We sell science kits through large toy chains, which reopen our prices every year. We need a solar walking crab that a child finishes by hand and then sets walking, in the sun or indoors.

1. Children of five and up, with an adult beside them, finish the crab with their fingers and a small cross-head screwdriver. They do no soldering and no gluing from a tube.
2. It walks sideways on four jointed legs, on a smooth table up to 1 degree out of level, at 300 mm a minute or more on its battery.
3. On sunlight alone it walks from two thirds of full sun upward, also when the sun stands only 30 degrees above the horizon.
4. Indoors it runs on one AAA cell, 1.5 V, and takes about 0.15 W while walking. The child chooses sun, battery or stop. Sunlight must never charge the cell, and a short circuit must not make the toy dangerously hot.
5. It stands steadily on its feet without power, however the child has set its movable parts.
6. Walking or standing, it stays within 250 mm in width and 200 mm in height. It weighs no more than 160 g with its cell.
7. Whatever fastens the legs holds a straight pull of 70 N, yet can be undone for repair.
8. It must pass EN 71-1 and EN 62115. Gears stay out of reach of fingers. The battery compartment opens only with a tool, and its fastening stays with the cover.
9. We expect 50,000 kits a year. This is a cheap product, and every price round comes out of our margin, so repeat pieces where you can and keep special bought parts few.

The designer's answer:

**What sunlight leaves for walking**

The sun sets the power budget. A one-cell panel of 44 x 17 mm gives 0.5 V and about 0.18 A in full sun, so 0.12 A at two thirds. I estimate that the legs ask up to 30 mN m of both cranks together, friction included; this needs a test.

One low-current motor of frame size 130 gives 4 mN m an ampere above its 33 mA idle current. Through 148:1 at 73% efficiency, 0.12 A becomes (0.12 - 0.033) x 4 x 148 x 0.73 = 37.6, say 37 mN m. That is enough, with little to spare.

Two motors, one a side, would allow steering. They idle at 0.066 A and need another 0.07 A for the work, 0.136 A in all, which is more than the panel gives at two thirds of full sun. A worm drive would be smaller, but at about 35% efficiency it leaves 18 mN m. So there is one motor and a spur train.

**Four legs from one turning motion**

Each leg is a Klann linkage: a crank of 7 mm throw, a connecting arm, two rockers and the leg. It needs only round pivots, and it lifts a rear foot by about 30 mm from a crank that rises 14. A leg guided in a slot has fewer pieces, but it adds sliding friction that the panel cannot pay for.

The two crank shafts lie 33 mm apart, and each drives a front and a rear leg. One 10-tooth pinion between their 56-tooth gears turns both the same way. The crank pins on the two sides point inward together, so the crab rocks from side to side and shuffles.

Front and rear links differ slightly in length. I expect equal ones to walk straighter but to slip back on a slight slope. The price is a wide curve instead of a straight line.

**A gear train that fits between the cranks**

The three stages are 8:38, 9:50 and 10:56, all of module 0.5. Two stages would need about 12:1 each, and a 97-tooth wheel is 49 mm across, as wide as the gear case is above the cranks.

The gears are moulded acetal, which runs on steel axles and in ABS bores with little friction. Pinions have a positive profile shift against undercut, and the wheels have longer teeth so that bearing play does not cost contact.

On the cell the motor can stall at 0.44 A, which gives 175 mN m. If one crank takes it all, the tooth force is 175 / 14 = 12.5 N. The 10-tooth pinion is weakest: its teeth are 1.2 mm high and 0.7 thick at the root, so a force at the tip gives 6 x 12.5 x 1.2 / (3 x 0.7²) = 61 MPa, about where acetal yields. The slip clutch described below isn't in the model yet; it must cut this to 61 x 60 / 175 = 21 MPa.

The crank shafts are cold-formed steel hexagons with one corner flattened, so gear and discs fit one way only. A press fit alone can't be trusted to hold a disc against 70 N, as acetal creeps, so a countersunk M2 x 5 screw in each tapped shaft end holds it. Under the screw's head 70 N gives a shear of 70 / (3.14 x 3.8 x 1.5) = 4 MPa, against a shear strength of about 50 for acetal. A 2 mm setting pin through each crank gear into the front shell finds the right tooth; one tooth wrong would turn a crank by 6.4 degrees.

**Twenty-four pivots a child can close**

Twenty-four screws would be cheap, but an overtightened one clamps its joint. I use 24 equal acetal pegs. Each has a domed grip, a 4 mm shank and a slit hexagon tip with barbs, and its shoulder leaves the moving eye at least 0.4 mm of end room. The barbs can be pinched together from behind to free a peg.

Crank pin and elbow turn on the peg itself. The other four pivots of each leg turn on 6.2 mm sleeves moulded on the piece behind, which take a sideways pull on the foot better than a 4 mm shank.

The most stressed link is the connecting arm. At stall the crank pin pushes with 175 / 7 = 25 N. Beside the elbow that gives 25 x 24 / 19 = 32 MPa, against about 40 for ABS. This is with the force square to the crank; near dead centre it grows and can pass the limit, so the stronger arm must be worked out for that position too, with the clutch's lower torque.

**Catching a low sun**

A panel lying flat on the back gets half the light when the sun stands at 30 degrees: 0.09 A, where walking needs 0.10. So the panel must tilt. It sits on a ball at the end of a 51 mm stalk, which is hinged at the body.

An O-ring at each joint gives the friction. At the hinge I expect 25 N mm or more, where the panel's weight asks 0.1 N x 51 mm = 5. Stops at both joints keep the leads from being wound up.

**One cell, three terminals, no charging**

The cell is 44.5 mm long and the body 25 deep, so it lies across the back, on top of the gear case. A slide switch connects the motor to the cell or to the panel, never to both, and its middle position is off. Charging is therefore impossible.

A 0.5 A resettable fuse in the cell's negative lead handles a short circuit. It gets hot when tripped, so it hangs in free air on its long leg.

The loose leads of motor and panel come up through holes behind three posts. The child lays the bare ends into brass eyelets and pushes in caps.

**Tools for 50,000 kits**

Shells, links, legs, claws and holder are moulded in ABS; gears, discs and pegs in acetal; the terminal caps in PP. Sheet-cut links would save tools, but they would need eight separate sleeves, and a plain hole in 3 mm sheet has no ledge for the barbs. Moulding asks for draft, even walls of about 1.2 to 1.8 mm and rounded inside corners.

Two shells close round the gears, each 12.5 mm deep. Contacts are stamped brass. Twelve of the eighteen screws are equal, 2.3 x 8, and the crank discs' four are stock M2 x 5. The special bought parts are the captive cover screw and the hinge's step screw.

**Who builds what**

The factory presses the axles and shafts, screws on the front discs, sets the cranks, closes the shells, screws on the rear discs, fits the motor, solders the holder's own leads and threads the four loose ones up through its deck. Panel, stalk and holder arrive on the body. The child connects the four leads, puts in the cell, pegs on the legs, screws on the claws and sticks in the self-adhesive eyes. Leads, screws and pegs can be undone again.

**Check against the brief**

1. Child's assembly: met by layout; peg force, about 20 N by estimate, to be tested with children.
2. Walking: to be tested. At 20 turns a minute and an estimated 18 mm a turn it covers 360 mm a minute. The 1 degree slope is also to be tested.
3. Sun: to be tested; by calculation 37 mN m against an estimated 30. At 5 turns a minute it is slow. As drawn, the panel leans forward by about 21 + 38 = 59 degrees, so a 30 degree sun in front of the crab strikes it almost square.
4. Power: to be measured; by calculation 0.10 A x 1.5 V = 0.15 W. Charging: met. Heat: to be tested. A stalled motor draws 0.44 A, which does not trip the fuse, and warms itself with 0.44² x 2.5 = 0.5 W.
5. Standing: balance met by estimate; whether friction in the gears keeps the legs still under the crab's weight is to be tested. The panel group, about 10 g at 60 mm behind the middle, moves the centre of mass by 4 mm; motor and cell add 2. The feet stand 20 mm out.
6. Size: met. The rear feet span 193 mm with the pins inward and about 221 at their widest, against 250. The panel's farthest corner can reach at most 85.5 + 51 + 28.5 = 165 mm, or about 182 of the 200 allowed when the legs lift the body. Mass: about 145 g by the pieces' volumes, leads included, to be weighed.
7. Leg fastenings: not met by calculation; I estimate 90 N for a peg, to be tested, and the crank discs' screws hold 70 N by calculation, but the arms are weaker: 7 N outward at a knee, taken by the arm alone, gives 7 x 43 / 7.3 = 41 MPa. At 70 N that arm would need a section modulus of 70 x 43 / 40 = 75 mm³, so arms, upper and lower rockers, their pegs and the sleeves they turn on must be recalculated and strengthened together, at some cost in weight and depth. Undoing: met by layout; the pull that frees a disc from its snug hexagon is to be tested. The barbs of crank pin and elbow lie close against the body and are reached only with the disc off its shaft. When the crank pin points outward, its peg's grip leaves 7 - 4.7 = 2.3 mm beside the disc's screw, enough for a 3 mm screwdriver. With that screw and the two pivot pegs out, the leg comes off together with its disc.
8. Standards: not met yet for pinching, the rest to be tested. Walls and a roof cover the gears, a 5 mm slot in front of the motor's pinion is too narrow for a fingertip, and the battery cover is held shut by a cross-head screw, so it opens only with a tool, and that screw is captive. The linkages are open, and on the cell a crank pin can pinch with 25 N. A guard's edge would itself trap a finger, as each elbow swings 13 mm toward the crank and back, so a slip clutch in the second gear must let go at 60 mN m on the cranks, twice what walking asks. That leaves 60 / 7 = 9 N at the pin, still to be tested, and adds one moulding. The clutch's friction faces, its spring and their room in the gear case have still to be worked out.
9. Cost: not costed. Pegs, discs and lower rockers repeat, but 27 different mouldings, and a 28th for the clutch, are many for a cheap kit. Tools and pieces must be costed before release; equal front and rear legs and upper rockers would save three mouldings, but only if a test shows that they don't slip back on the 1 degree slope.

The belly prongs end only 3 mm above the floor, and pivot play can take up to 2 of that. They need watching in the first walking test, and must be shortened if they touch.

I have yet to put the slip clutch and the stronger leg links into the model that follows. I won't release it for tooling before both are in, and the 145 g and the 30 mN m asked of the cranks are worked out again with their weight.

design.py (build123d, millimetres) builds the pieces and their assembly, and ends with product, the parts list, where each made piece names the folder of its shop programs. Its other words: bodies: what moves as one, the first standing still; joins: how the copies of a body hold; joints: a tree, each at 0 in the pose drawn; stops: copies that meet at the end of a range; loops: pins that close a linkage; couples: gears, screws, belts and cables; cables: drawn only; order: each copy with the way it comes from, and how far; show: about six seconds of the product at work; yearly: how many are made in a year; spec: the ratings, loads, sizes and flows of such a product; drives: what moves each axis. Part 1 of 3:

FILE: design.py
"""Solar walking crab: one motor, a 148:1 spur train and four Klann legs, fed by a solar panel or an AAA cell."""

from math import acos, atan2, cos, degrees, dist, pi, radians, sin, sqrt, tan

from build123d import *


# ---- Mouldings in general
DRAFT = 1.0
DEEP_DRAFT = 0.6  # on tall walls
SHUT_OFF = 3  # lean of the edges along which a mould's halves shut on each other
COVE = 0.8  # radius of the inside corners between the shells' walls
THIN_COVE = 0.6  # the same, in the motor's well and cover
PRESS = 0.04  # interference of seats that are also keyed, knurled, clamped or captive
PIN_PRESS = 0.03  # of the axles, which lie captive between the shells
TIGHT = 0.09  # of the slit caps
SLIP = 0.1  # where a barb, screw or rolled end holds
SNAP_ROOM = 0.15  # past the square back of a peg's barb, the holder's nose and the stalk mount's hooks, so that they spring in
PLAY = 0.2  # between pieces that turn on each other
EDGE = 0.4  # radius of edges that hands meet
LEAD_IN = 0.3

# ---- Screws: pan head, cross recess, thread-forming, 2.3 x 8
SCREW_D = 2.3
SCREW_L = 8
SCREW_HEAD = 4.4
SCREW_HEAD_H = 1.9
SCREW_PITCH = 1
SCREW_HOLE = 2.6
PILOT = 1.85
PILOT_DEPTH = 7.2
BOSS_D = 5.0
CAPTIVE_L = 12  # the battery cover's screw, necked above its thread
CAPTIVE_NECK = (1.6, 6.6)  # diameter and length
STEP_THREAD = 5  # the hinge's screw, with a shoulder and a wide head
STEP_HEAD = (7, 1.5)

# ---- Klann linkage of the right side: (outward, up) from the floor under the middle
CRANK = (16.5, 39)
LOWER_PIVOT = (39, 25.5)
UPPER_PIVOT = (41.5, 61)
THROW = 7
ARM_INNER = 28
ARM_OUTER = 47
ARM_BEND = 34
LOWER_ROCKER = 13.8
UPPER_ROCKER = {"front": 51, "back": 45}
THIGH = {"front": 41, "back": 43}
SHIN = {"front": 63.6, "back": 66.6}
KNEE_BEND = {"front": 16, "back": 12.2}
FOOT_R = {"front": 2.2, "back": 1.8}
KNEE_WIDTH = {"front": 13, "back": 12}

# ---- Pegs, and the eyes that turn on them
PEG_D = 4
PEG_HEX = 3
PEG_SEAT = PEG_HEX + SLIP / 2
PEG_LAND = 1.6  # from the shoulder to the barbs
PEG_TIP = 3.2
BARB = 0.4
BARB_LEAD = 1.25
SLIT = 1.1
PEG_SLIT = 2.6  # runs this far up the shank
PEG_HEAD = 9.4
PEG_RIM = 1.8
PEG_DOME = 1.4
PEG_LOBES = 8
LOBE_DEPTH = 0.5
EYE_L = 4.2
EYE_D = 8.6
EYE_BORE = PEG_D + PLAY  # crank pin and elbow turn on their pegs
JOURNAL_D = 6.2  # both pivots, knee and hip turn on a sleeve round the peg, which takes a sideways pull on the foot
JOURNAL_BORE = JOURNAL_D + PLAY  # sleeve and bore have the same draft
SHANK = EYE_L + 2 * PLAY
SEAT_D = 7.6  # boss that a peg's shoulder stops on
PIN_SEAT_D = 6  # the same, on a crank disc
MID_SEAT = 3.6  # from the shell's face: crank pin, elbow and upper pivot
OUTER_SEAT = 9  # knee and hip
LINK_SEAT = OUTER_SEAT - MID_SEAT - PLAY  # the same, from the back of the link that carries it

# ---- Links and legs
LINK_T = 3
LINK_RIM = 1.1
LINK_RECESS = 1.4
ROCKER_W = 5
ARM_T = 3.6
ARM_RECESS = 1.2
ARM_INNER_W = 6
ARM_OUTER_W = 7  # at the elbow; it widens to an eye's diameter at the knee
LEG_T = 3.4
LEG_WEB = 1.4
LEG_RIM = 1.4
LEG_SKIRT = 1  # the rim stands this far behind the eyes
HIP_D = 11.4
KNEE_BOSS = 10

# ---- Shells: z runs outward from the face
HALF_DEPTH = 12.5
WALL = 1.6
RIM_H = 4
SHOULDER = (25, 71.4)
CASE_TOP = 67
CASE_R = 16.5  # wall round the crank gears
CASE_WALL = 1.4
CASE_HALF = 24.7
SHELL_SIDE = [(0, 12.4, 0), (10.5, 14.4, 16), (21.5, 21.4, 9), (43.4, 21.4, 3), (43.4, 29.8, 3), (33.4, 33.5, 4), (33.4, 39.5, 8),
              (39.7, 52.5, 3), (45.8, 55.2, 3), (46.7, 65.6, 3.5), (34.3, 65.4, 1), (30.3, SHOULDER[1], 1)]  # x, y, corner radius
UPPER_POCKET = [(22, 45, 0), (34.1, 45, 0), (38.4, 53.9, 3), (44.1, 56.4, 1.5), (44.7, 63.7, 1.7), (33.4, 63.6, 1.5), (29.4, 69.6, 1), (26.6, 69.6, 1), (26.6, 65, 0.5), (22, 65, 0)]
LOWER_POCKET = [(21, 23, 0), (41.6, 23, 1.2), (41.6, 28.6, 1.2), (33, 31.7, 0), (21, 31.7, 0)]
LOWER_FLOOR = 2.8
BELLY_POCKET = [(0, 14.4, 0), (9.8, 16.2, 8), (18, 21.3, 1), (18, 24, 0)]
PRONG_W = 5.4
PRONG_TIP = 3
CASE_SCREWS = [(31.4, 26.1), (33.8, 61.2)]
WELL_D = 5.4
WELL_TUBE = 8.3
COLLAR = 0.4  # widens the foot of a tube or pillar, up to the rim
WELL_FLOOR = 1.5
PILLAR_D = 5.4
PILLAR_SPIGOT = 1  # enters the front shell
SPIGOT_ROOM = 0.35  # the two axles set the shells to each other, so the spigots go in freely
MOUTH = (10.6, 5)  # slot between the eyes, over the motor's pinion
RELIEF = 0.4  # height of the belly plates
BELLY_RIDGE = [(0, 29, 2), (13, 24.3, 40), (28, 21.9, 0), (28, 21.4, 0), (13, 23.5, 40), (0, 28.1, 1.5)]
BELLY_PLATES = [[(0.5, 27.2, 0.3), (0.5, 22.4, 0.5), (3.6, 22.4, 1.6), (4.1, 26.4, 0.7)],
                [(0.5, 21.8, 0.4), (0.5, 18.1, 0.4), (3.6, 18.3, 0.7), (3.4, 20.8, 1.2)],
                [(0.5, 17.5, 0.4), (0.5, 14, 0.3), (3.2, 15, 1.4), (3.5, 17.6, 0.6)],
                [(5.6, 25.6, 0.5), (4.6, 20, 0.4), (9, 20.6, 6), (13.8, 19.8, 1), (18.8, 21.7, 0.3)],
                [(4.9, 19.3, 0.5), (4.4, 14.5, 0.3), (9.5, 16.1, 6), (13.4, 19.1, 0.4), (9, 19.9, 6)]]
LEAD_NOTCH = (12.8, 2.4, 0.8)  # place, width and depth: the holder's floor pinches two leads in it
COVER_SCREW = (15.4, 58.4)
HOLDER_SCREW = (19, 65)
LOOP = (14, 1.3, 78.2)  # width, thickness and top of the sprung loop that holds the holder's front down
NOSE = (5.6, 0.8, 76)  # width, catch and top of the holder's nose; the loop bends back over it with 11 N and 1.9% of strain

# ---- Gear train: depths are from the front face
MODULE = 0.5
PRESSURE_ANGLE = 20
SHIFT = 0.5  # plus on pinions, minus on wheels
BACKLASH = 0.1
TIP_LIFT = 0.15  # the wheels' teeth are longer by the play through which the load parts each pair: the contact ratio stays at 1.2
ROOT_DROP = 0.1  # room for them in the pinions
GAP_RELIEF = (0.1, 0.08)  # the compound gears' pinions have gaps this much deeper and wider: the legs push their wheels into them through the bearings' play
MOTOR_RELIEF = (0.08, 0.07)  # the same in the motor's pinion: in one sense of turning the load pushes the first gear into it
MOTOR_TEETH = 8
FIRST_TEETH = (38, 9)
SECOND_TEETH = (50, 10)
CRANK_TEETH = 56
FIRST_LEAN = 25  # the first axle stands this far right of plumb over the second
TIMING = (8.5, 2)  # radius and diameter of a hole in each crank gear, opposite its key, for the pin that sets its phase
WHEEL_W = 2
CRANK_GEAR_W = 3
BEARING_DEPTH = 3
FIRST_DEPTH = BEARING_DEPTH + PLAY
FIRST_L = 5.3
SECOND_HUB = 2.9
SECOND_HUB_D = 3.8
SECOND_L = 9.6
CRANK_GEAR_DEPTH = 9.4
PINION_DEPTH = 2.5
PINION_L = 5
AXLE_D = 2  # ISO 2338, 2 x 16
AXLE_L = 16
AXLE_DEPTH = 1
AXLE_BOSS = 4.4
SECOND_COLUMN = 5.2
AXLE_SEAT = AXLE_D + 0.05  # in the rear shell: the first axle's round seat locates it, the second's slot clocks it
AXLE_SLOT = 0.3  # along the line between the axles
GEAR_BORE = AXLE_D + 0.15
GATE_WELL = (3.7, 0.6)  # diameter and depth of the room for the stub of the second gear's gate, inside its column's thrust face
SHAFT_HEX = 3.5
SHAFT_KEY = 1.5  # from the axis to the flat that replaces one corner, on the crank pin's side
SHAFT_PROUD = 0.8  # beyond each face
SHAFT_TAP = (2, 4.8, 4)  # in each end: diameter of the M2 thread, drawn plain, depth of the hole and length of the thread
DISC_SCREW = (2, 3.8, 1.2, 5)  # countersunk machine screw M2 x 5: thread, diameter and height of its head, length
DISC_SCREW_PITCH = 0.4
DISC_HOLE = 2.2
END_PLAY = 0.25  # of a crank, at each face
DISC_D = 21
DISC_GAP = 0.4
DISC_T = 2.2
HUB_D = 6.4
HUB_L = 3.5
GATE_GROOVE = (2, 0.5)  # width and depth: across the hub's end, over the stubs of the crank gear's two gates
BEARING_BOSS = 9.4
SLEEVE_ENDS = [depth - CRANK_GEAR_DEPTH for depth in (HUB_L + SLIP, 2 * HALF_DEPTH - HUB_L - SLIP)]  # from the crank gear's face

# ---- Motor of frame size 130 (FA-130) and its cover
MOTOR_D = 20.1
MOTOR_FLATS = 15.1
MOTOR_L = 25
MOTOR_CAP = 5
MOTOR_TABS = 3
MOTOR_TAB_X = 7.6
MOTOR_TAIL = (10, 2)  # boss on the end cap
MOTOR_BOSS = 6.15
MOTOR_BOSS_H = 1.6
MOTOR_SHAFT = 2  # its knurl is drawn plain
MOTOR_SHAFT_L = 9.5
MOTOR_DEPTH = 10.3
MOTOR_ROOM = 0.3  # a side, at the well's mouth; the draft leaves half of it at the floor
BULKHEAD = 1.5
CRADLE_WALL = 1.2
COVER_EAR = 6.4
MOTOR_PROUD = MOTOR_DEPTH + MOTOR_L - 2 * HALF_DEPTH
COVER_ROOM = MOTOR_PROUD + MOTOR_TABS + 0.5

# ---- Claws: z runs forward from the shell's face
CLAW_FRONT = 30.5
CLAW_T = 5.6
CLAW_RIM = 1.6
CLAW_RECESS = 2.1
WRIST = 95
WRIST_SLOPE = 0.5
FOREARM_SLOPE = 0.68
FOREARM_BLEND = 4  # into the tab
TAB = (25, 61.5)
TAB_R = 5.5
TAB_TOP = 65.5
TAB_FRONT = 9.5
TAB_BACK = 5.3
FOREARM = [(30.5, 65), (46, 83), (46, 87), (34.6, 90.5), (19.5, 64.5)]
BIG_FINGER = [(67.9, 106.5), (71.3, 127), (64.3, 153.55), (61, 127)]  # root, outer belly, point, inner belly
SMALL_FINGER = [(32.8, 111), (37, 128), (48.4, 140.4), (45.9, 124)]
CROTCH = (50.5, 109.2)
PALM_OUTER = [(60, 99.6), (59.7, 96.6)]
PALM_INNER = [(35.6, 101), (35.8, 95.5)]
CUFF = [(47, 82.6), (32.2, 89)]
CUFF_POCKET = [(37.2, 93.4, 0.4), (35, 89.9, 0.4), (46.6, 84.8, 0.4), (54.8, 93.4, 0.3)]
EYE_AT = (11, 67)
EYE_RING = 19
EYE_RING_T = 3.4
EYE_FLOOR = 1.6
MOVING_EYE = 15
PUPIL = 9.4
PUPIL_AT = (0.9, 1.7)
ROOT_AT = (25, 61)
ROOT_LEAN = 20
ROOT_L = 12.8
ROOT_W = 6.8
ROOT_CORE = (9, 4.2)  # start and width
DOWEL = (3.6, 3)  # on the shell, at the root's lower end
CLAW_SCREW = (27.8, 65.2)  # driven from behind, through the rear shell
DRIVER_HOLE = 5

# ---- Battery holder, in the product's frame
BOX_BACK = 2
DECK = 81
BOX_WALL = 1.4
BOX_COVE = BOX_WALL / 2  # inside the terminal box and the trough
POST_PITCH = 14
POST_Y = -5.5
POST_D = 6.9
POST_TOP = 88.4
POST_LEAD = (5.4, 75)  # distance and bearing of the hole behind each post, through which its loose leads come up
LEAD_WAY = 2.3  # takes two leads
DECK_SLOT = (6.4, 2)  # along the front wall; it forms the nose, and lets a blade free the loop
PIPS = [(20.4, -9), (12.7, 0.4)]
PIP_D = 1.8
PIP_H = 1.5
TROUGH_HALF = 33.5
TROUGH_FLOOR = 1.2
TROUGH_WALL = 1.3
CELL_D = 10.3  # IEC LR03 (AAA)
CELL_L = 44.3
CELL_AT = (8.8, 77.8)
PLUS_PLATE = 22.2
CELL_SHOULDER = 1  # the grooves' ribs stand this far before the plates
LID_R = 6.8  # the back of the cover follows the cell
LID_SEAM = 82.2
LID_END = 29
LID_SCREW = (-30.8, 5)
LID_LIP = 1.2  # the screw forms its thread through it once, and then hangs in it by its neck
BLOCK_RISE = 0.6
LUG_W = 6.4
SOCKET_Y = 17.4
SOCKET_TOP = 79
TONGUE = (9.2, 3.2, 6)  # of the stalk mount
SOCKET_HALF = 6.2  # the mount's hooks pass outside it and catch under a ledge
SOCKET_WALL = 2.4
SOCKET_LEDGE = 0.6
MOUNT_HOOK = (0.45, 1.4, 1.1)  # reach and length of a hook's head, and its arm's thickness: 1.8% of strain
CONTACT_T = 0.4
CONTACT_W = 10.4
CONTACT_H = 9.4
CONTACT_GRIP = 2.8  # the groove presses on the foot of the plate
DIMPLE = (3, 0.5)  # meets the shortest pip of IEC 60086, 0.8, with 0.25 to spare; a reversed cell stops on the ribs
TAIL_W = 3.4
TAIL_L = 5
TAIL_OFFSET = 2
TAIL_HOLE = 1.2
TAIL_BEND = 0.3
SPRING_D = 4.5  # its end coil bears on the smallest minus flat of IEC 60086 LR03, 4.3 across
SPRING_WIRE = 0.4
SPRING_FITTED = 4
SPRING_FREE = 8
CELL_MINUS = PLUS_PLATE - DIMPLE[1] - CELL_L
MINUS_PLATE = CELL_MINUS - SPRING_FITTED - CONTACT_T
LID_STEP = MINUS_PLATE - TROUGH_WALL  # beyond it the cover reaches down to the cell's axis
LID_PILLAR = LID_STEP - SLIP - PLAY  # the right face of the pillar round the cover's screw
CELL_FLOOR = SHOULDER[1] + TROUGH_FLOOR
DIMPLE_AT = (0, CELL_AT[1] - CELL_FLOOR)
SWITCH = (10.6, 4.4, 4.5)
SWITCH_X = 27.5
SWITCH_Z = SHOULDER[1] + SWITCH[0] / 2
SWITCH_STEP = 2
SWITCH_LEVER = (2, 1.5, 3)
LEVER_MARGIN = 0.5
LEVER_SLOT = 3.2  # at the floor; it narrows upward
FUSE = (7.4, 3, 5.1)  # diameter, thickness and pitch of its legs
FUSE_WIRE = 0.5
FUSE_LEGS = (11, 7)  # from its middle; the first stays long, so that little of its heat reaches the post
FUSE_TIP = 0.8  # of each leg, past its solder joint
FUSE_SLANT = 25  # it is hot while tripped, so it stands free of all walls on its long leg, which is soldered into the left post's tag
TAG = (7, 0.3, 2.8, 5)  # solder tag under each eyelet: ring, thickness, and width and length of its tail
TAG_REACH = 4.4
TAG_HOLE = (1.4, 3.6)  # diameter, and depth under the deck
TAG_SIDES = (-1, 1, 1)
EYELET_D = 4  # DIN 7340, 4 x 0.3 x 10
EYELET_WALL = 0.3
EYELET_GRIP = POST_TOP - DECK + BOX_WALL + TAG[1]
EYELET_ROLL = 5
EYELET_FLANGE = 5.4
CAP_D = 8
CAP_RIM = 3.8
CAP_DOME = 1.1
CAP_LOBES = 6
CAP_RECESS = 1.3  # over the eyelet's flange
CAP_STEM = (2.8, 1.7, 1)  # length under the rim, bore and slit

# ---- Stalk and panel
HINGE = (0, 21, 85.5)
BARREL_D = 6
BARREL_L = 10.4
CHEEK_W = 4.2
HINGE_W = 15
FOOT_H = 2.2
FOOT_OFFSET = 0.5  # behind the tongue
FRICTION_D = 7.4  # the left cheek's face
HINGE_PIN_L = 6  # grooved pin DIN 1473, 2 x 6, through the right cheek; its three ridges bite in the barrel
O_RING = (4, 1.5)  # bore and cord
O_RING_GAP = 1.1  # set by the step screw's shoulder: the ring presses with about 20 N and holds 25 N mm or more, where the panel's weight asks 5
HINGE_MEET = 1  # where the screw's pilot hole and the pin's seat meet
STEP_L = (HINGE_W - BARREL_L) / 2 + O_RING_GAP
STALK_L = 51
STALK_W = 4.6
STALK_T = 3.6
STALK_SLOT = 1.4
SLOT_DEPTHS = (0.5, 1.2)  # shallow in the lower half, which bends most
STALK_RIB = 22
STALK_LEAN = 21
STALK_BACK = -70  # the heel meets the mount's foot
STALK_FORWARD = 47  # the bar lies on the middle cap
HEEL = (6.2, 3.6, 10)  # reach, thickness and width
LEAD_CLIPS = (14, 33)  # up the stalk's back
CLIP = (2.5, 0.85, 3)  # length, gap and width
NECK_D = 4
NECK_L = 6.5
BALL_D = 8
BALL_CORE = 2.8
BALL_BACK = 4.3  # the ball squeezes the ring in the tray's cup by a fifth
CUP = (9.6, 7.2, 2.2)  # outside, bore and height
CLAMP_SCREW = 8.4
CLAMP_SEAT = 0.9  # behind the ball's centre
CLAMP_SLOT = 5.8
FIN = (3.8, 1.8, 9.4)  # place, thickness and radius of the clamp's fin, which ends the panel's turn both ways
SPUR = (5.5, 3)  # reach and width of the stalk's spur that meets it
PANEL_RANGE = {"tilt": [-10, 8], "lean": [-21, 40], "turn": [-102, 135]}  # the neck meets the sides of the clamp's slot, the spur its fin
PANEL_SWIVEL = -16
PANEL_PITCH = 38
TRAY = (48, 21, 7)
TRAY_WALL = 1.2
PANEL = (44, 17.2)
PANEL_SEAT = 3.4
PANEL_BOARD = 1.7
PANEL_DOME = 1
PANEL_PADS = 19
LEAD_RIB = (17, 1.2, 4, 0.75)  # place, thickness, length and gap: it pinches a lead against the panel's back
LEAD_HOLE = (13.8, 2.6)
HOOK_X = 10
HOOK_W = 4.8
HOOK_CATCH = PANEL_SEAT + PANEL_BOARD + SLIP
HOOK_REACH = (1, 1.3)  # on the long walls, which give 0.3, and at the ends
HOOK_WINDOW = (11, 5.5)  # in the floor under each; the long ones let the walls spring
LATCH_W = 9
LATCH_GAP = 1.5
LATCH_ROOT = 5.5  # its slits run this far into the floor
LATCH_BEAD = 0.9
LEAD_D = 0.9  # 28 AWG
LEAD_BEND = 3


# ---- Places worked out from the sizes
def polar(start, length, angle):
    return start[0] + length * cos(radians(angle)), start[1] + length * sin(radians(angle))


def heading(start, end):
    return degrees(atan2(end[1] - start[1], end[0] - start[0]))


def meeting(start, first, end, second):
    """Where two links from start and end meet, to the left of the line between them."""
    span = dist(start, end)
    return polar(start, first, heading(start, end) + degrees(acos((first**2 + span**2 - second**2) / (2 * first * span))))


def meshing(centre, teeth, angle, other, other_teeth):
    """The angle at which a gear at other engages the gear at centre."""
    line = heading(centre, other)
    return line + 180 + 180 / other_teeth + (line - angle) * teeth / other_teeth


CRANK_PIN = polar(CRANK, THROW, 180)
ELBOW = meeting(CRANK_PIN, ARM_INNER, LOWER_PIVOT, LOWER_ROCKER)
KNEE = polar(ELBOW, ARM_OUTER, heading(CRANK_PIN, ELBOW) + ARM_BEND)
HIP = {face: meeting(UPPER_PIVOT, UPPER_ROCKER[face], KNEE, THIGH[face]) for face in THIGH}
SECOND_AXLE = (0, CRANK[1])
FIRST_AXLE = polar(SECOND_AXLE, MODULE * (FIRST_TEETH[1] + SECOND_TEETH[0]) / 2, 90 - FIRST_LEAN)
MOTOR_AXIS = (0, FIRST_AXLE[1] + sqrt((MODULE * (MOTOR_TEETH + FIRST_TEETH[0]) / 2) ** 2 - FIRST_AXLE[0] ** 2))
SECOND_ANGLE = 180 / SECOND_TEETH[1]
FIRST_ANGLE = meshing(SECOND_AXLE, SECOND_TEETH[0], SECOND_ANGLE, FIRST_AXLE, FIRST_TEETH[1])
MOTOR_ANGLE = meshing(FIRST_AXLE, FIRST_TEETH[0], FIRST_ANGLE, MOTOR_AXIS, MOTOR_TEETH)
POSTS = [(k * POST_PITCH, POST_Y) for k in (-1, 0, 1)]
BASE = (Align.CENTER, Align.CENTER, Align.MIN)
TOP = (Align.CENTER, Align.CENTER, Align.MAX)


# ---- Outlines and features that several pieces share
def both_sides(*points):
    return [(side * x, y) for x, y in points for side in (1, -1)]


def rounded(corners):
    """A polygon from (x, y, corner radius)."""
    with BuildSketch() as outline:
        with BuildLine():
            Polyline(*[corner[:2] for corner in corners], close=True)
        make_face()
        for x, y, radius in corners:
            if radius:
                fillet(outline.vertices().sort_by_distance((x, y, 0))[0], radius)
    return outline.sketch


def flipped(corners):
    return [(-x, y, radius) for x, y, radius in reversed(corners)]


def drafted(outline, start, end, angle=DRAFT):
    """The outline, extruded from z = start to z = end and narrowing on the way."""
    prisms = [Solid.extrude(face.moved(Pos(0, 0, start)), (0, 0, end - start)) for face in outline.faces()]
    mouth = Plane((0, 0, start), z_dir=(0, 0, end - start))
    return [prism.draft([wall for wall in prism.faces() if abs(wall.normal_at().Z) < 0.5], mouth, angle) for prism in prisms]


def plan(x0, x1, y0, y1, radius=0):
    return rounded([(x0, y0, radius), (x1, y0, radius), (x1, y1, radius), (x0, y1, radius)])


def pocket(outline, mouth, floor, radius=COVE, angle=DRAFT):
    """The room of a pocket from z = mouth to z = floor, with a cove all round its floor."""
    room = drafted(outline, mouth, floor, angle)[0]
    return room.fillet(radius, room.faces().sort_by(Axis.Z)[0 if floor < mouth else -1].edges())


def cove(outline, root, end, radius=COVE, angle=DRAFT):
    """The rounded foot of a wall that runs from z = root toward z = end; its sole lies in the floor."""
    way = 1 if end > root else -1
    with BuildPart() as foot:
        add(drafted(outline, root, root + way * (radius + PLAY), angle))
        corner = foot.faces().sort_by(Axis.Z)[0 if way > 0 else -1].edges()
        with BuildSketch(Plane.XY.offset(root)):
            add(outline)
            offset(amount=radius + SLIP)
        extrude(amount=-way * PLAY)
        fillet([edge for edge in foot.edges() if any((edge @ 0.5 - other @ 0.5).length < 1e-4 for other in corner)], radius)
    return foot.part


def catch_window(width, wall, front, mouth, catch):
    """The way of the blade that forms a catch on a wall at y = wall, from z = mouth to z = catch; it shuts off on its three free sides."""
    blade = drafted(plan(-width / 2, width / 2, wall - 2, front), mouth, catch, SHUT_OFF)[0]
    return blade & drafted(plan(-width, width, wall, front + 2), mouth, catch, DEEP_DRAFT)[0]


def tapered(diameter, start, end, draft=DRAFT):
    """A round boss or cored hole from z = start to z = end, narrowing on the way."""
    way = 1 if end > start else -1
    return Solid.make_cone(diameter / 2, diameter / 2 - abs(end - start) * tan(radians(draft)), abs(end - start), Plane((0, 0, start), z_dir=(0, 0, way)))


def bore(diameter, mouth, end):
    """A straight seat from z = mouth to z = end, with a lead-in at its mouth."""
    way = 1 if end > mouth else -1
    at = Plane((0, 0, mouth), z_dir=(0, 0, way))
    return Solid.make_cylinder(diameter / 2, abs(end - mouth), at).fuse(Solid.make_cone(diameter / 2 + LEAD_IN, diameter / 2, LEAD_IN, at))


def slotted(diameter, length, mouth, end):
    """The same seat, longer by that length along x."""
    with BuildSketch() as seat:
        SlotCenterToCenter(length, diameter)
    with BuildSketch() as lead_in:
        SlotCenterToCenter(length, diameter + 2 * LEAD_IN)
    straight = Solid.extrude(seat.face().moved(Pos(0, 0, mouth)), (0, 0, end - mouth))
    return straight.fuse(*drafted(lead_in.sketch, mouth, mouth + (LEAD_IN if end > mouth else -LEAD_IN), 45))


def cored(diameter, mouth, end):
    """A deep hole that narrows from z = mouth to z = end, with a lead-in at its mouth."""
    lead_in = tapered(diameter + 2 * LEAD_IN, mouth, mouth + (end - mouth) * 0.4 / abs(end - mouth), 45)
    return tapered(diameter, mouth, end, DEEP_DRAFT).fuse(lead_in)


def pilot(mouth, end):
    """The hole for a thread-forming screw."""
    return cored(PILOT + 0.1, mouth, end)


def hexagon(flats):
    with BuildSketch() as outline:
        RegularPolygon(flats / 2, 6, major_radius=False)
    return outline.sketch


def hex_seat(flats, mouth, end):
    """A hexagon seat from z = mouth to z = end."""
    return Solid.extrude(hexagon(flats).face().moved(Pos(0, 0, mouth)), (0, 0, end - mouth))


def shaft_outline(inset=0.0):
    """The crank shaft's hexagon, with its corner on +x flattened: gear and discs go on one way only."""
    with BuildSketch() as outline:
        add(hexagon(SHAFT_HEX - 2 * inset))
        add(plan(SHAFT_KEY - inset, SHAFT_HEX, -SHAFT_HEX, SHAFT_HEX), mode=Mode.SUBTRACT)
    return outline.sketch


def shaft_seat(mouth, end, tight=PRESS):
    return Solid.extrude(shaft_outline(tight / 2).face().moved(Pos(0, 0, mouth)), (0, 0, end - mouth))


def peg_seat(face, back):
    """A peg's hexagon from z = face; its land ends in a square ledge for the barbs, and it runs on wider to z = back."""
    land = face - PEG_LAND
    return [hex_seat(PEG_SEAT, face, land), *drafted(hexagon(PEG_SEAT + 2 * BARB + SLIP), land, back, -DRAFT)]


def journal(start, seat):
    """The sleeve that an eye turns on, from z = start; a peg's shank stands in it on z = seat."""
    top = seat + SHANK - SLIP
    with BuildPart() as sleeve:
        add(tapered(JOURNAL_D, start, top, DEEP_DRAFT))
        chamfer(sleeve.edges().group_by(Axis.Z)[-1], LEAD_IN)
        add(cored(PEG_D + 0.15, top, seat), mode=Mode.SUBTRACT)
    return sleeve.part


def slab(profile, x0=-100, x1=100):
    """A side profile of (y, z) points, run across from x0 to x1."""
    return Solid.extrude(Face(Wire.make_polygon([(x0, y, z) for y, z in profile])), (x1 - x0, 0, 0))


def motor_outline(grow=0.0, radius=0.0):
    with BuildSketch() as outline:
        Circle(MOTOR_D / 2 + grow)
        Rectangle(2 * MOTOR_D, MOTOR_FLATS + 2 * grow, mode=Mode.INTERSECT)
        if radius:
            fillet(outline.vertices().filter_by(lambda corner: abs(corner.Y) > 1), radius)
    return outline.sketch


def gear_outline(teeth, pinion, relief=(0, 0)):
    """Involute teeth, the first on +x; a pinion's tips are shortened to keep their land."""
    shift, alpha, pitch = SHIFT if pinion else -SHIFT, radians(PRESSURE_ANGLE), MODULE * teeth / 2
    deeper, wider = relief
    base, root = pitch * cos(alpha), pitch - MODULE * (1.25 - shift) - (ROOT_DROP if pinion else 0) - deeper
    tip = pitch + MODULE * shift + (0.75 * MODULE if pinion else MODULE + TIP_LIFT)

    def flank(radius, middle, side):
        roll = acos(min(base / radius, 1))
        half = (pi / 2 + 2 * shift * tan(alpha) - (BACKLASH / 2 + wider) / MODULE) / teeth + tan(alpha) - alpha - tan(roll) + roll
        return polar((0, 0), radius, middle + side * degrees(half))

    foot, step, edges = max(base, root), 360 / teeth, []
    for middle in (k * step for k in range(teeth)):
        for side in (-1, 1):
            edges.append(Edge.make_three_point_arc(*[flank(r, middle, side) for r in (foot, (foot + tip) / 2, tip)]))
            if root < base:
                edges.append(Edge.make_line(flank(root, middle, side), flank(base, middle, side)))
        edges.append(Edge.make_three_point_arc(flank(tip, middle, -1), polar((0, 0), tip, middle), flank(tip, middle, 1)))
        edges.append(Edge.make_three_point_arc(flank(root, middle, 1), polar((0, 0), root, middle + step / 2), flank(root, middle + step, -1)))
    return Face(Wire(edges))


def lobed_head(diameter, rim, dome, lobes):
    """A domed finger grip with rounded lobes, the first on +x, standing on z = 0."""
    radius, step = diameter / 2, 360 / lobes
    with BuildSketch() as flower:
        with BuildLine():
            for k in range(lobes):
                ThreePointArc(*[polar((0, 0), radius - LOBE_DEPTH * abs(side), (k + side / 2) * step) for side in (-1, 0, 1)])
        make_face()
        fillet(flower.vertices(), 1)
    with BuildPart() as head:
        with BuildSketch(Plane.XZ):
            with BuildLine():
                Polyline((0, rim + dome), (0, 0), (radius + SLIP, 0), (radius + SLIP, rim - SLIP))
                TangentArc((0, rim + dome), (radius + SLIP, rim - SLIP), tangent=(1, 0))
            make_face()
        revolve(axis=Axis.Z)
        add(drafted(flower.sketch, 0, rim + dome + SLIP), mode=Mode.INTERSECT)
    return head.part


# ---- Body
def shell(front):
    """What both shells have: the rimmed shield, its prong, the gear case with its roof, the crank bearings and the leg pivots."""
    crest = [(*SHOULDER, 0.6), (SHOULDER[0], CASE_TOP, 0)] if front else []
    side = SHELL_SIDE[1:] + crest
    with BuildSketch() as shield:
        add(rounded([(*SHELL_SIDE[0][:2], 22)] + side + flipped(side)))
        with Locations((0, PRONG_TIP + 10)):
            SlotOverall(20, PRONG_W, rotation=90)
    with BuildSketch() as case:
        with Locations(SECOND_AXLE):
            SlotCenterToCenter(2 * CRANK[0], 2 * CASE_R)
        add(plan(-CASE_HALF, CASE_HALF, CRANK[1], CASE_TOP))
        fillet(case.vertices().filter_by_position(Axis.Y, CRANK[1] + 1, CASE_TOP - 1), COVE + PLAY)
    with BuildSketch() as room:
        with Locations(SECOND_AXLE):
            SlotCenterToCenter(2 * CRANK[0], 2 * (CASE_R - CASE_WALL))
        add(plan(CASE_WALL - CASE_HALF, CASE_HALF - CASE_WALL, CRANK[1], CASE_TOP - CASE_WALL))
        fillet(room.vertices().group_by(Axis.Y)[-1], COVE + EDGE)
    with BuildSketch() as belly:
        add(rounded([(*BELLY_POCKET[0][:2], 20)] + BELLY_POCKET[1:] + flipped(BELLY_POCKET[1:])))
        with Locations((0, PRONG_TIP + 10)):
            SlotOverall(20 - 2 * WALL, PRONG_W - 2 * WALL, rotation=90)
        fillet(belly.vertices().filter_by(lambda corner: abs(corner.X) < PRONG_W / 2 and corner.Y > BELLY_POCKET[0][1]), 1)
    plate = drafted(shield.sketch, -RIM_H, 0)[0]
    with BuildPart() as half:
        add(plate)
        add([pocket(outline, -RIM_H, -WALL) for outline in (rounded(UPPER_POCKET), rounded(flipped(UPPER_POCKET)), belly.sketch)], mode=Mode.SUBTRACT)
        for corners in (LOWER_POCKET, flipped(LOWER_POCKET)):
            add(drafted(rounded(corners), -RIM_H, -LOWER_FLOOR), mode=Mode.SUBTRACT)
        add(drafted(plan(CASE_WALL - CASE_HALF, CASE_HALF - CASE_WALL, CASE_TOP - CASE_WALL / 2, SHOULDER[1] + 5), -RIM_H, -WALL), mode=Mode.SUBTRACT)
        add(drafted(case.sketch, -WALL, -HALF_DEPTH))
        add(cove(case.sketch, -WALL, -HALF_DEPTH) & plate)
        add(pocket(room.sketch, -HALF_DEPTH, -WALL), mode=Mode.SUBTRACT)
        with Locations(*both_sides(CRANK)):
            add(tapered(BEARING_BOSS, -WALL, -BEARING_DEPTH))
            add(bore(HUB_D + PLAY, 0, -BEARING_DEPTH), mode=Mode.SUBTRACT)
        with Locations(*both_sides(UPPER_PIVOT)):
            add(journal(0, MID_SEAT))
            add(peg_seat(MID_SEAT, -WALL - COVE), mode=Mode.SUBTRACT)
        with Locations(*both_sides(LOWER_PIVOT)):
            add(journal(0, 0))
            add(peg_seat(0, -LOWER_FLOOR), mode=Mode.SUBTRACT)
    return half.part


def make_front_shell():
    with BuildPart() as front:
        add(shell(front=True))
        with Locations(*both_sides(CASE_SCREWS[1])):
            add(tapered(WELL_TUBE + COLLAR, -WALL, -RIM_H))
        with Locations(*both_sides(*CASE_SCREWS)):  # screw wells, each with a socket for the rear shell's pillar
            add(tapered(WELL_TUBE, -WALL, -HALF_DEPTH))
            add(tapered(WELL_D, 0, PILLAR_SPIGOT + WELL_FLOOR - HALF_DEPTH, DEEP_DRAFT), mode=Mode.SUBTRACT)
            add(bore(PILLAR_D, -HALF_DEPTH, PILLAR_SPIGOT - HALF_DEPTH), mode=Mode.SUBTRACT)
            Cylinder(SCREW_HOLE / 2, HALF_DEPTH, align=TOP, mode=Mode.SUBTRACT)
        with Locations(FIRST_AXLE, SECOND_AXLE):
            add(tapered(AXLE_BOSS, -WALL, -BEARING_DEPTH))
            add(bore(AXLE_D - PIN_PRESS, -BEARING_DEPTH, -AXLE_DEPTH), mode=Mode.SUBTRACT)
        with Locations(*both_sides((CRANK[0] + TIMING[0], CRANK[1]))):  # sockets for the setting pins
            add(tapered(AXLE_BOSS, -WALL, -BEARING_DEPTH))
            add(bore(TIMING[1], -BEARING_DEPTH, -WALL), mode=Mode.SUBTRACT)
        cradle = motor_outline(CRADLE_WALL + MOTOR_ROOM + PLAY).moved(Pos(*MOTOR_AXIS))
        add(drafted(cradle, -HALF_DEPTH, BULKHEAD + PLAY - MOTOR_DEPTH), mode=Mode.SUBTRACT)  # the roof closes round the motor's cradle
        with BuildSketch() as loop:
            add(plan(-LOOP[0] / 2, LOOP[0] / 2, CASE_TOP - CASE_WALL / 2, LOOP[2], 0.5))
            add(plan(-NOSE[0] / 2 - PLAY, NOSE[0] / 2 + PLAY, CASE_TOP + 2, NOSE[2] + SNAP_ROOM, PLAY), mode=Mode.SUBTRACT)
        add(drafted(loop.sketch, -WALL, -WALL - LOOP[1]))
        with BuildSketch():
            with Locations(MOTOR_AXIS):
                SlotOverall(*MOUTH)
        extrude(amount=-WALL, taper=DRAFT, mode=Mode.SUBTRACT)
        with Locations(*both_sides(ROOT_AT)):  # a dowel and a screw for each claw
            add([tapered(DOWEL[0], 0, DOWEL[1] - LEAD_IN), tapered(DOWEL[0] - SLIP, DOWEL[1] - LEAD_IN, DOWEL[1], 45)])
        with Locations(*both_sides(CLAW_SCREW)):
            add([tapered(SCREW_HEAD + 2 * PLAY, -RIM_H, -WALL), tapered(SCREW_HOLE, 0, -WALL)], mode=Mode.SUBTRACT)
        with BuildSketch():  # belly plates
            add(rounded(BELLY_RIDGE + flipped(BELLY_RIDGE[1:-1])))
            for plate in BELLY_PLATES:
                add([rounded(plate), rounded(flipped(plate))])
        extrude(amount=RELIEF, dir=(0, 0, 1))
    return front.part


def make_rear_shell():
    """Seen from behind, so the first axle stands on -x."""
    well_floor, pillar_end = MOTOR_DEPTH - 2 * HALF_DEPTH, -HALF_DEPTH - PILLAR_SPIGOT
    axle_end = AXLE_DEPTH + AXLE_L + PLAY - 2 * HALF_DEPTH
    first_thrust, second_thrust = [FIRST_DEPTH + length + PLAY - 2 * HALF_DEPTH for length in (FIRST_L, SECOND_L)]
    with BuildSketch() as pillar:
        Circle((PILLAR_D + COLLAR) / 2)
        Rectangle(4.1, PILLAR_D + COLLAR, align=(Align.MIN, Align.CENTER))
    with BuildPart() as rear:
        add(shell(front=False))
        for x, y in both_sides(CASE_SCREWS[0]):  # the lower pillars grow out of the gear case
            with Locations(Pos(x, y) * Rot(0, 0, heading((x, y), (CRANK[0] * x / abs(x), CRANK[1])))):
                add(drafted(pillar.sketch, -WALL, -HALF_DEPTH))
        with Locations(*both_sides(CASE_SCREWS[1])):
            add([tapered(WELL_TUBE + COLLAR, -WALL, -RIM_H), tapered(PILLAR_D + COLLAR, -WALL, -HALF_DEPTH)])
        with Locations(*both_sides(*CASE_SCREWS)):
            add(tapered(PILLAR_D - SPIGOT_ROOM, -HALF_DEPTH, pillar_end))
            add(pilot(pillar_end, -WALL), mode=Mode.SUBTRACT)
        cradle = motor_outline(CRADLE_WALL + MOTOR_ROOM).moved(Pos(*MOTOR_AXIS))
        add(drafted(cradle, -WALL, well_floor - BULKHEAD, DEEP_DRAFT))
        add(cove(cradle, -WALL, well_floor, COVE, DEEP_DRAFT).split(Plane.XZ.offset(PLAY - SHOULDER[1])))  # it ends under the shell's top edge
        with Locations((-FIRST_AXLE[0], FIRST_AXLE[1])):  # axle columns, cored from behind
            add([tapered(AXLE_BOSS, -WALL, first_thrust, DEEP_DRAFT), *drafted(plan(-1.2, 1.8, 0, 3), -WALL, first_thrust, DEEP_DRAFT)])
            add([bore(AXLE_SEAT, first_thrust, axle_end), tapered(AXLE_BOSS - 2 * CRADLE_WALL - PLAY, 0, axle_end + WALL)], mode=Mode.SUBTRACT)
        with Locations(Pos(*SECOND_AXLE) * Rot(0, 0, 90 + FIRST_LEAN)):
            add(tapered(SECOND_COLUMN, -WALL, second_thrust, DEEP_DRAFT))
            add(tapered(GATE_WELL[0], second_thrust, second_thrust + GATE_WELL[1]), mode=Mode.SUBTRACT)
            add([slotted(AXLE_SEAT, AXLE_SLOT, second_thrust + GATE_WELL[1], axle_end), tapered(SECOND_COLUMN - 2 * CRADLE_WALL - PLAY, 0, axle_end + WALL)], mode=Mode.SUBTRACT)
        add(pocket(motor_outline(MOTOR_ROOM, THIN_COVE + EDGE).moved(Pos(*MOTOR_AXIS)), 0, well_floor, THIN_COVE, DEEP_DRAFT), mode=Mode.SUBTRACT)
        with Locations(MOTOR_AXIS):
            add(bore(MOTOR_BOSS + SLIP, well_floor, well_floor - BULKHEAD), mode=Mode.SUBTRACT)
        with Locations(*both_sides(COVER_SCREW, HOLDER_SCREW)):
            add(tapered(BOSS_D, -WALL, -PILOT_DEPTH - 1.2, DEEP_DRAFT))
            add(pilot(0, -PILOT_DEPTH), mode=Mode.SUBTRACT)
        with Locations(*both_sides(CLAW_SCREW)):
            add(tapered(DRIVER_HOLE, -RIM_H, 0), mode=Mode.SUBTRACT)
        with BuildSketch():  # ways for the leads
            with Locations(*both_sides((LEAD_NOTCH[0], SHOULDER[1]))):
                RectangleRounded(LEAD_NOTCH[1], 2 * LEAD_NOTCH[2], 0.2)
        extrude(amount=-WALL, mode=Mode.SUBTRACT)
    return rear.part

def make_motor_cover():
    """A cup over the motor's tail"""
    ear = (COVER_SCREW[0], COVER_SCREW[1] - MOTOR_AXIS[1])
    with BuildSketch() as ears:
        with Locations((0, ear[1])):
            SlotCenterToCenter(2 * ear[0], COVER_EAR)
    with BuildPart() as cover:
        add(drafted(motor_outline(CRADLE_WALL + MOTOR_ROOM), 0, COVER_ROOM + CRADLE_WALL, DEEP_DRAFT))
        fillet(cover.faces().sort_by(Axis.Z)[-1].edges(), 1)
        add(drafted(ears.sketch, 0, WALL))
        root = motor_outline(CRADLE_WALL + MOTOR_ROOM - WALL * tan(radians(DEEP_DRAFT)))
        add(cove(root, WALL, COVER_ROOM, THIN_COVE, DEEP_DRAFT) & drafted(ears.sketch, 0, COVER_ROOM)[0])
        add(pocket(motor_outline(MOTOR_ROOM, THIN_COVE + EDGE), 0, COVER_ROOM, THIN_COVE, DEEP_DRAFT), mode=Mode.SUBTRACT)
        add(tapered(MOTOR_TAIL[0] + 2.9, COVER_ROOM, MOTOR_PROUD + PLAY))  # ring that keeps the motor in by its end cap
        add(tapered(MOTOR_TAIL[0] + 0.5, MOTOR_PROUD + PLAY, COVER_ROOM), mode=Mode.SUBTRACT)
        fillet(cover.edges().filter_by_position(Axis.Z, COVER_ROOM - 0.01, COVER_ROOM + 0.01).filter_by(lambda edge: edge.is_closed), THIN_COVE / 2)
        with Locations(*both_sides(ear)):
            Cylinder(SCREW_HOLE / 2, WALL, align=BASE, mode=Mode.SUBTRACT)
        with Locations(*both_sides((MOTOR_TAB_X, 0))):
            add(tapered(2, COVER_ROOM - THIN_COVE, COVER_ROOM + CRADLE_WALL), mode=Mode.SUBTRACT)
    return cover.part


# ---- Drive
def make_motor():
    with BuildPart() as motor:
        extrude(motor_outline(), MOTOR_CAP - MOTOR_L)
        fillet(motor.faces().sort_by(Axis.Z)[-1].edges(), 0.9)
        extrude(motor_outline(-0.5), -MOTOR_L)
        Cylinder(MOTOR_BOSS / 2, MOTOR_BOSS_H, align=BASE)
        Cylinder(MOTOR_SHAFT / 2 + 0.02, 2 * MOTOR_BOSS_H + 2, mode=Mode.SUBTRACT)
        with Locations((0, 0, -MOTOR_L)):
            Cylinder(MOTOR_TAIL[0] / 2, MOTOR_TAIL[1], align=TOP)
            with Locations(*both_sides((MOTOR_TAB_X, 0))):
                Box(0.4, 2, MOTOR_TABS, align=TOP)
    return motor.part


def make_motor_shaft():
    with BuildPart() as shaft:
        with Locations((0, 0, MOTOR_SHAFT_L)):
            Cylinder(MOTOR_SHAFT / 2, MOTOR_SHAFT_L + MOTOR_BOSS_H + 0.9, align=TOP)
        chamfer(shaft.edges().group_by(Axis.Z)[-1], 0.2)
    return shaft.part


def make_motor_pinion():
    with BuildPart() as pinion:
        extrude(gear_outline(MOTOR_TEETH, pinion=True, relief=MOTOR_RELIEF), PINION_L, dir=(0, 0, 1))
        add(bore(MOTOR_SHAFT - PRESS, PINION_L, 0), mode=Mode.SUBTRACT)
    return pinion.part


def make_first_gear():
    with BuildPart() as gear:
        extrude(gear_outline(FIRST_TEETH[0], pinion=False), WHEEL_W, dir=(0, 0, 1))
        extrude(gear_outline(FIRST_TEETH[1], pinion=True, relief=GAP_RELIEF), FIRST_L, dir=(0, 0, 1))
        add(bore(GEAR_BORE, FIRST_L, 0), mode=Mode.SUBTRACT)
    return gear.part


def make_second_gear():
    with BuildPart() as gear:
        add(tapered(SECOND_HUB_D, SECOND_HUB, 0))
        extrude(gear_outline(SECOND_TEETH[0], pinion=False).moved(Pos(0, 0, SECOND_HUB)), WHEEL_W, dir=(0, 0, 1))
        extrude(gear_outline(SECOND_TEETH[1], pinion=True, relief=GAP_RELIEF).moved(Pos(0, 0, SECOND_HUB)), SECOND_L - SECOND_HUB, dir=(0, 0, 1))
        add(bore(GEAR_BORE, 0, SECOND_L), mode=Mode.SUBTRACT)
    return gear.part


def make_crank_gear():
    """Its sleeve lies captive between the hubs of the two discs."""
    with BuildPart() as gear:
        extrude(gear_outline(CRANK_TEETH, pinion=False), CRANK_GEAR_W, dir=(0, 0, 1))
        add(tapered(MODULE * (CRANK_TEETH - 10), CRANK_GEAR_W, WALL), mode=Mode.SUBTRACT)
        add([tapered(HUB_D, 0, SLEEVE_ENDS[0]), tapered(HUB_D + 0.4, WALL, SLEEVE_ENDS[1], DEEP_DRAFT)])
        add(shaft_seat(WALL, SLEEVE_ENDS[0]), mode=Mode.SUBTRACT)
        with Locations((-TIMING[0], 0)):
            add(bore(TIMING[1], WALL, 0), mode=Mode.SUBTRACT)
        add(tapered(SHAFT_HEX + 1, SLEEVE_ENDS[1], WALL, DEEP_DRAFT), mode=Mode.SUBTRACT)
    return gear.part


def make_crank_shaft():
    """The hexagon drives gear and discs, and its flat clocks them; a screw in each tapped end holds a disc on."""
    half = HALF_DEPTH + SHAFT_PROUD
    with BuildPart() as shaft:
        Cylinder(SHAFT_HEX / sqrt(3) + 0.01, 2 * half)
        chamfer(shaft.edges().filter_by(GeomType.CIRCLE), EDGE)
        extrude(shaft_outline(), 2 * half, both=True, mode=Mode.INTERSECT)
        with Locations((0, 0, half), (0, 0, -half)):
            Cylinder(SHAFT_TAP[0] / 2, 2 * SHAFT_TAP[1], mode=Mode.SUBTRACT)
    return shaft.part


def steel_pin(length):
    with BuildPart() as pin:
        Cylinder(AXLE_D / 2, length, align=BASE)
        chamfer(pin.edges().filter_by(GeomType.CIRCLE), 0.2)
    return pin.part


def make_axle():
    return steel_pin(AXLE_L)


def make_crank_disc():
    """z = 0 is the shell's face; the hub is the shaft's journal."""
    face = DISC_GAP + DISC_T
    with BuildPart() as disc:
        add(tapered(DISC_D, DISC_GAP, DISC_GAP + DISC_T))
        fillet(disc.faces().sort_by(Axis.Z)[-1].edges(), EDGE)
        add(tapered(BEARING_BOSS - 1, DISC_GAP, END_PLAY))  # thrust face
        with Locations((0, 0, DISC_GAP)):
            Cylinder(HUB_D / 2, DISC_GAP + HUB_L, align=TOP)
        chamfer(disc.faces().sort_by(Axis.Z)[0].edges(), LEAD_IN)
        add(drafted(plan(-GATE_GROOVE[0] / 2, GATE_GROOVE[0] / 2, -HUB_D, HUB_D), -HUB_L, GATE_GROOVE[1] - HUB_L), mode=Mode.SUBTRACT)
        # the seat's floor lies on the shaft's end, and the screw's head is sunk flush
        add([shaft_seat(-HUB_L, SHAFT_PROUD, PRESS / 2), tapered(DISC_HOLE, face, SHAFT_PROUD), tapered(DISC_SCREW[0] + 2 * DISC_SCREW[2], face, face - DISC_SCREW[2], 45)], mode=Mode.SUBTRACT)
        with Locations((THROW, 0)):
            add(tapered(PIN_SEAT_D, DISC_GAP + DISC_T, MID_SEAT))
            add(peg_seat(MID_SEAT, DISC_GAP), mode=Mode.SUBTRACT)
    return disc.part


# ---- Legs
def make_peg():
    """z = 0 is the shoulder. The hexagon keeps it from turning; the slit lets its barbs spring through the seat.
    It goes in with about 20 N. The barbs' backs are square and hold about 90 N; they are pinched together from behind to free it."""
    corner, catch = PEG_HEX / sqrt(3), -PEG_LAND - SNAP_ROOM
    with BuildPart() as peg:
        extrude(hexagon(PEG_HEX), -PEG_TIP)
        with BuildSketch(Plane.XY.offset(catch)):
            half = [(corner, BARB), (corner / 2, PEG_HEX / 2 + BARB), (-corner / 2, PEG_HEX / 2 + BARB), (-corner, BARB)]
            Polygon(*half, *[(-x, -y) for x, y in half], align=None)
        extrude(amount=-PEG_TIP - catch)
        with BuildSketch(Plane.XZ):  # lead-in
            Polygon((0, 0), (0, -PEG_TIP), (PEG_HEX / 2 - SLIP, -PEG_TIP), (PEG_D / 2, BARB_LEAD - PEG_TIP), (PEG_D / 2, 0), align=None)
        revolve(axis=Axis.Z, mode=Mode.INTERSECT)
        Cylinder(PEG_D / 2, SHANK, align=BASE)
        with Locations((0, 0, SHANK)):
            add(lobed_head(PEG_HEAD, PEG_RIM, PEG_DOME, PEG_LOBES))
        for reach, end in ((PEG_D, PEG_SLIT), (PEG_D / 4, SHANK)):  # the slit, and the core that runs on from it
            add(drafted(plan(-reach, reach, -SLIT / 2, SLIT / 2), -PEG_TIP, end, DEEP_DRAFT), mode=Mode.SUBTRACT)
    return peg.part


def rocker_outline(length, inset=0.0):
    """A bar from its turning eye at the origin to the ring round its peg seat."""
    with BuildSketch() as outline:
        with Locations((length / 2, 0)):
            Rectangle(length, ROCKER_W - 2 * inset)
        with Locations((length, 0)):
            Circle(EYE_D / 2 - inset)
        Circle(EYE_D / 2 + (0.2 if inset else 0), mode=Mode.SUBTRACT if inset else Mode.ADD)
        if not inset:
            fillet(outline.vertices().filter_by(lambda corner: abs(abs(corner.Y) - ROCKER_W / 2) < 1e-6), 1)
    return outline.sketch


def rocker(length, seat, mouth=0.0):
    with BuildPart() as link:
        extrude(rocker_outline(length), LINK_T, taper=DRAFT)
        fillet(link.faces().sort_by(Axis.Z)[-1].edges(), EDGE)
        extrude(rocker_outline(length, LINK_RIM), LINK_RECESS, taper=DRAFT, mode=Mode.SUBTRACT)
        add(tapered(EYE_D - 0.1, LINK_RECESS, EYE_L))
        if mouth:
            add(tapered(EYE_D, 0, mouth))  # the eye runs on down to the shell
        add(cored(JOURNAL_BORE, mouth, EYE_L), mode=Mode.SUBTRACT)
        with Locations((length, 0)):
            add(tapered(SEAT_D, LINK_T, seat))
            add(peg_seat(seat, 0), mode=Mode.SUBTRACT)
    return link.part


def make_lower_rocker():
    return rocker(LOWER_ROCKER, MID_SEAT - PLAY)


def upper_rocker(face):
    with BuildPart() as link:
        add(rocker(UPPER_ROCKER[face], LINK_SEAT, PLAY - MID_SEAT))
        with Locations((UPPER_ROCKER[face], 0)):
            add(journal(LINK_SEAT, LINK_SEAT))
    return link.part


def make_front_upper_rocker():
    return upper_rocker("front")


def make_back_upper_rocker():
    return upper_rocker("back")


def arm_outline(inset=0.0):
    """The elbow is the origin, the crank pin lies on -x."""
    knee = polar((0, 0), ARM_OUTER, ARM_BEND)
    flare = degrees(acos((ARM_OUTER_W - EYE_D) / 2 / ARM_OUTER))
    root, end = [[polar(centre, width / 2 - inset, ARM_BEND + side * flare) for side in (-1, 1)] for centre, width in (((0, 0), ARM_OUTER_W), (knee, EYE_D))]
    with BuildSketch() as outline:
        with BuildLine():
            Polyline(end[1], root[1], root[0], end[0])
            ThreePointArc(end[0], polar(knee, EYE_D / 2 - inset, ARM_BEND), end[1])
        make_face()
        SlotCenterPoint((-ARM_INNER / 2, 0), (0, 0), ARM_INNER_W - 2 * inset)
        with Locations((-ARM_INNER, 0), (0, 0)):
            Circle(EYE_D / 2 - (0.3 if inset else 0), mode=Mode.SUBTRACT if inset else Mode.ADD)
        if not inset:
            fillet([corner for corner in outline.vertices() if len([edge for edge in outline.edges().filter_by(GeomType.LINE) if edge.distance_to(corner) < 1e-6]) and dist((corner.X, corner.Y), knee) > ARM_OUTER_W], 1)
    return outline.sketch


def make_right_connecting_arm():
    with BuildPart() as arm:
        extrude(arm_outline(), ARM_T, taper=DRAFT)
        fillet(arm.faces().sort_by(Axis.Z)[-1].edges(), EDGE)
        extrude(arm_outline(LINK_RIM), ARM_RECESS, taper=DRAFT, mode=Mode.SUBTRACT)
        with Locations((-ARM_INNER, 0), (0, 0)):
            add(tapered(EYE_D - 0.2, ARM_RECESS, EYE_L))
            add(bore(EYE_BORE, EYE_L, 0), mode=Mode.SUBTRACT)
        with Locations(polar((0, 0), ARM_OUTER, ARM_BEND)):
            add([tapered(SEAT_D, ARM_T, LINK_SEAT), journal(LINK_SEAT, LINK_SEAT)])
            add(peg_seat(LINK_SEAT, 0), mode=Mode.SUBTRACT)
    return arm.part


def make_left_connecting_arm():
    return mirror(make_right_connecting_arm(), Plane.YZ)


def leg_outline(face, inset=0.0):
    """The knee is the origin, the hip lies on +y; straight edges run from the knee's corners to the hip and the foot."""
    hip, foot = (0, THIGH[face]), polar((0, 0), SHIN[face], -90 - KNEE_BEND[face])
    corners = [polar((0, 0), side * (KNEE_WIDTH[face] / 2 - inset), -KNEE_BEND[face] / 2) for side in (1, -1)]

    def touching(centre, radius, corner, side):
        return polar(centre, radius, heading(centre, corner) + side * degrees(acos(radius / dist(centre, corner))))

    hip_r, foot_r = HIP_D / 2 - inset, max(FOOT_R[face] - inset, 0.6)
    top = [touching(hip, hip_r, corners[0], 1), touching(hip, hip_r, corners[1], -1)]
    toe = [touching(foot, foot_r, corners[0], -1), touching(foot, foot_r, corners[1], 1)]
    with BuildSketch() as outline:
        with BuildLine():
            Polyline(toe[0], corners[0], top[0])
            ThreePointArc(top[0], polar(hip, hip_r, 90), top[1])
            Polyline(top[1], corners[1], toe[1])
            ThreePointArc(toe[1], polar(foot, foot_r, -90 - KNEE_BEND[face]), toe[0])
        make_face()
        fillet([outline.vertices().sort_by_distance((*corner, 0))[0] for corner in corners], 4)
    return outline.sketch


def leg(face):
    web = LEG_T - LEG_SKIRT - LEG_WEB
    with BuildSketch(Plane.XY.offset(-LEG_SKIRT)) as recess:
        add(leg_outline(face, LEG_RIM))
        with Locations((0, THIGH[face])):
            Circle(HIP_D / 2 - 0.2, mode=Mode.SUBTRACT)
    with BuildPart() as blade:
        extrude(leg_outline(face).moved(Pos(0, 0, -LEG_SKIRT)), LEG_T, dir=(0, 0, 1), taper=DRAFT)
        fillet(blade.faces().sort_by(Axis.Z)[-1].edges(), 0.6)
        extrude(recess.sketch, LEG_SKIRT + web, dir=(0, 0, 1), taper=DRAFT, mode=Mode.SUBTRACT)
        add(tapered(EYE_D, web, 0))
        with BuildSketch(Plane.XY.offset(web)):  # rib across the knee
            Rectangle(KNEE_WIDTH[face] - LEG_RIM, 1, rotation=-KNEE_BEND[face] / 2)
        extrude(amount=-web + 0.2)
        with Locations((0, THIGH[face])):
            add(tapered(SEAT_D + 1, -LEG_SKIRT, 0), mode=Mode.SUBTRACT)
        with Locations((0, 0), (0, THIGH[face])):
            add(tapered(KNEE_BOSS, LEG_T - LEG_SKIRT, EYE_L))
            add(cored(JOURNAL_BORE, 0, EYE_L), mode=Mode.SUBTRACT)
    return blade.part


def make_right_front_leg():
    return leg("front")


def make_left_front_leg():
    return mirror(leg("front"), Plane.YZ)


def make_left_back_leg():
    return leg("back")


def make_right_back_leg():
    return mirror(leg("back"), Plane.YZ)


# ---- Claws and eyes
def claw_back(rise=0.0):
    """The claw's back in side view, from the bottom up, as (y, z)."""
    level = CLAW_FRONT - CLAW_T
    bend = TAB_TOP + 0.5
    return [(40, TAB_BACK + rise), (bend, TAB_BACK + rise), (bend + (level - TAB_BACK) / FOREARM_SLOPE, level + rise), (170, level + rise)]


def root_outline(start, width):
    """An oblong along the claw's root, from start to its upper end."""
    with BuildSketch() as outline:
        with Locations(polar(ROOT_AT, (start + ROOT_L) / 2, 90 - ROOT_LEAN)):
            SlotCenterToCenter(ROOT_L - start, width, rotation=90 - ROOT_LEAN)
    return outline.sketch


def pincer_outline(cuff):
    with BuildSketch() as outline:
        with BuildLine():
            ThreePointArc(*BIG_FINGER[:3])
            ThreePointArc(*BIG_FINGER[2:], CROTCH)
            ThreePointArc(*SMALL_FINGER[:3])
            ThreePointArc(*SMALL_FINGER[2:], CROTCH)
            Polyline(BIG_FINGER[0], *PALM_OUTER, *cuff, *reversed(PALM_INNER), SMALL_FINGER[0])
        make_face()
    return outline.sketch
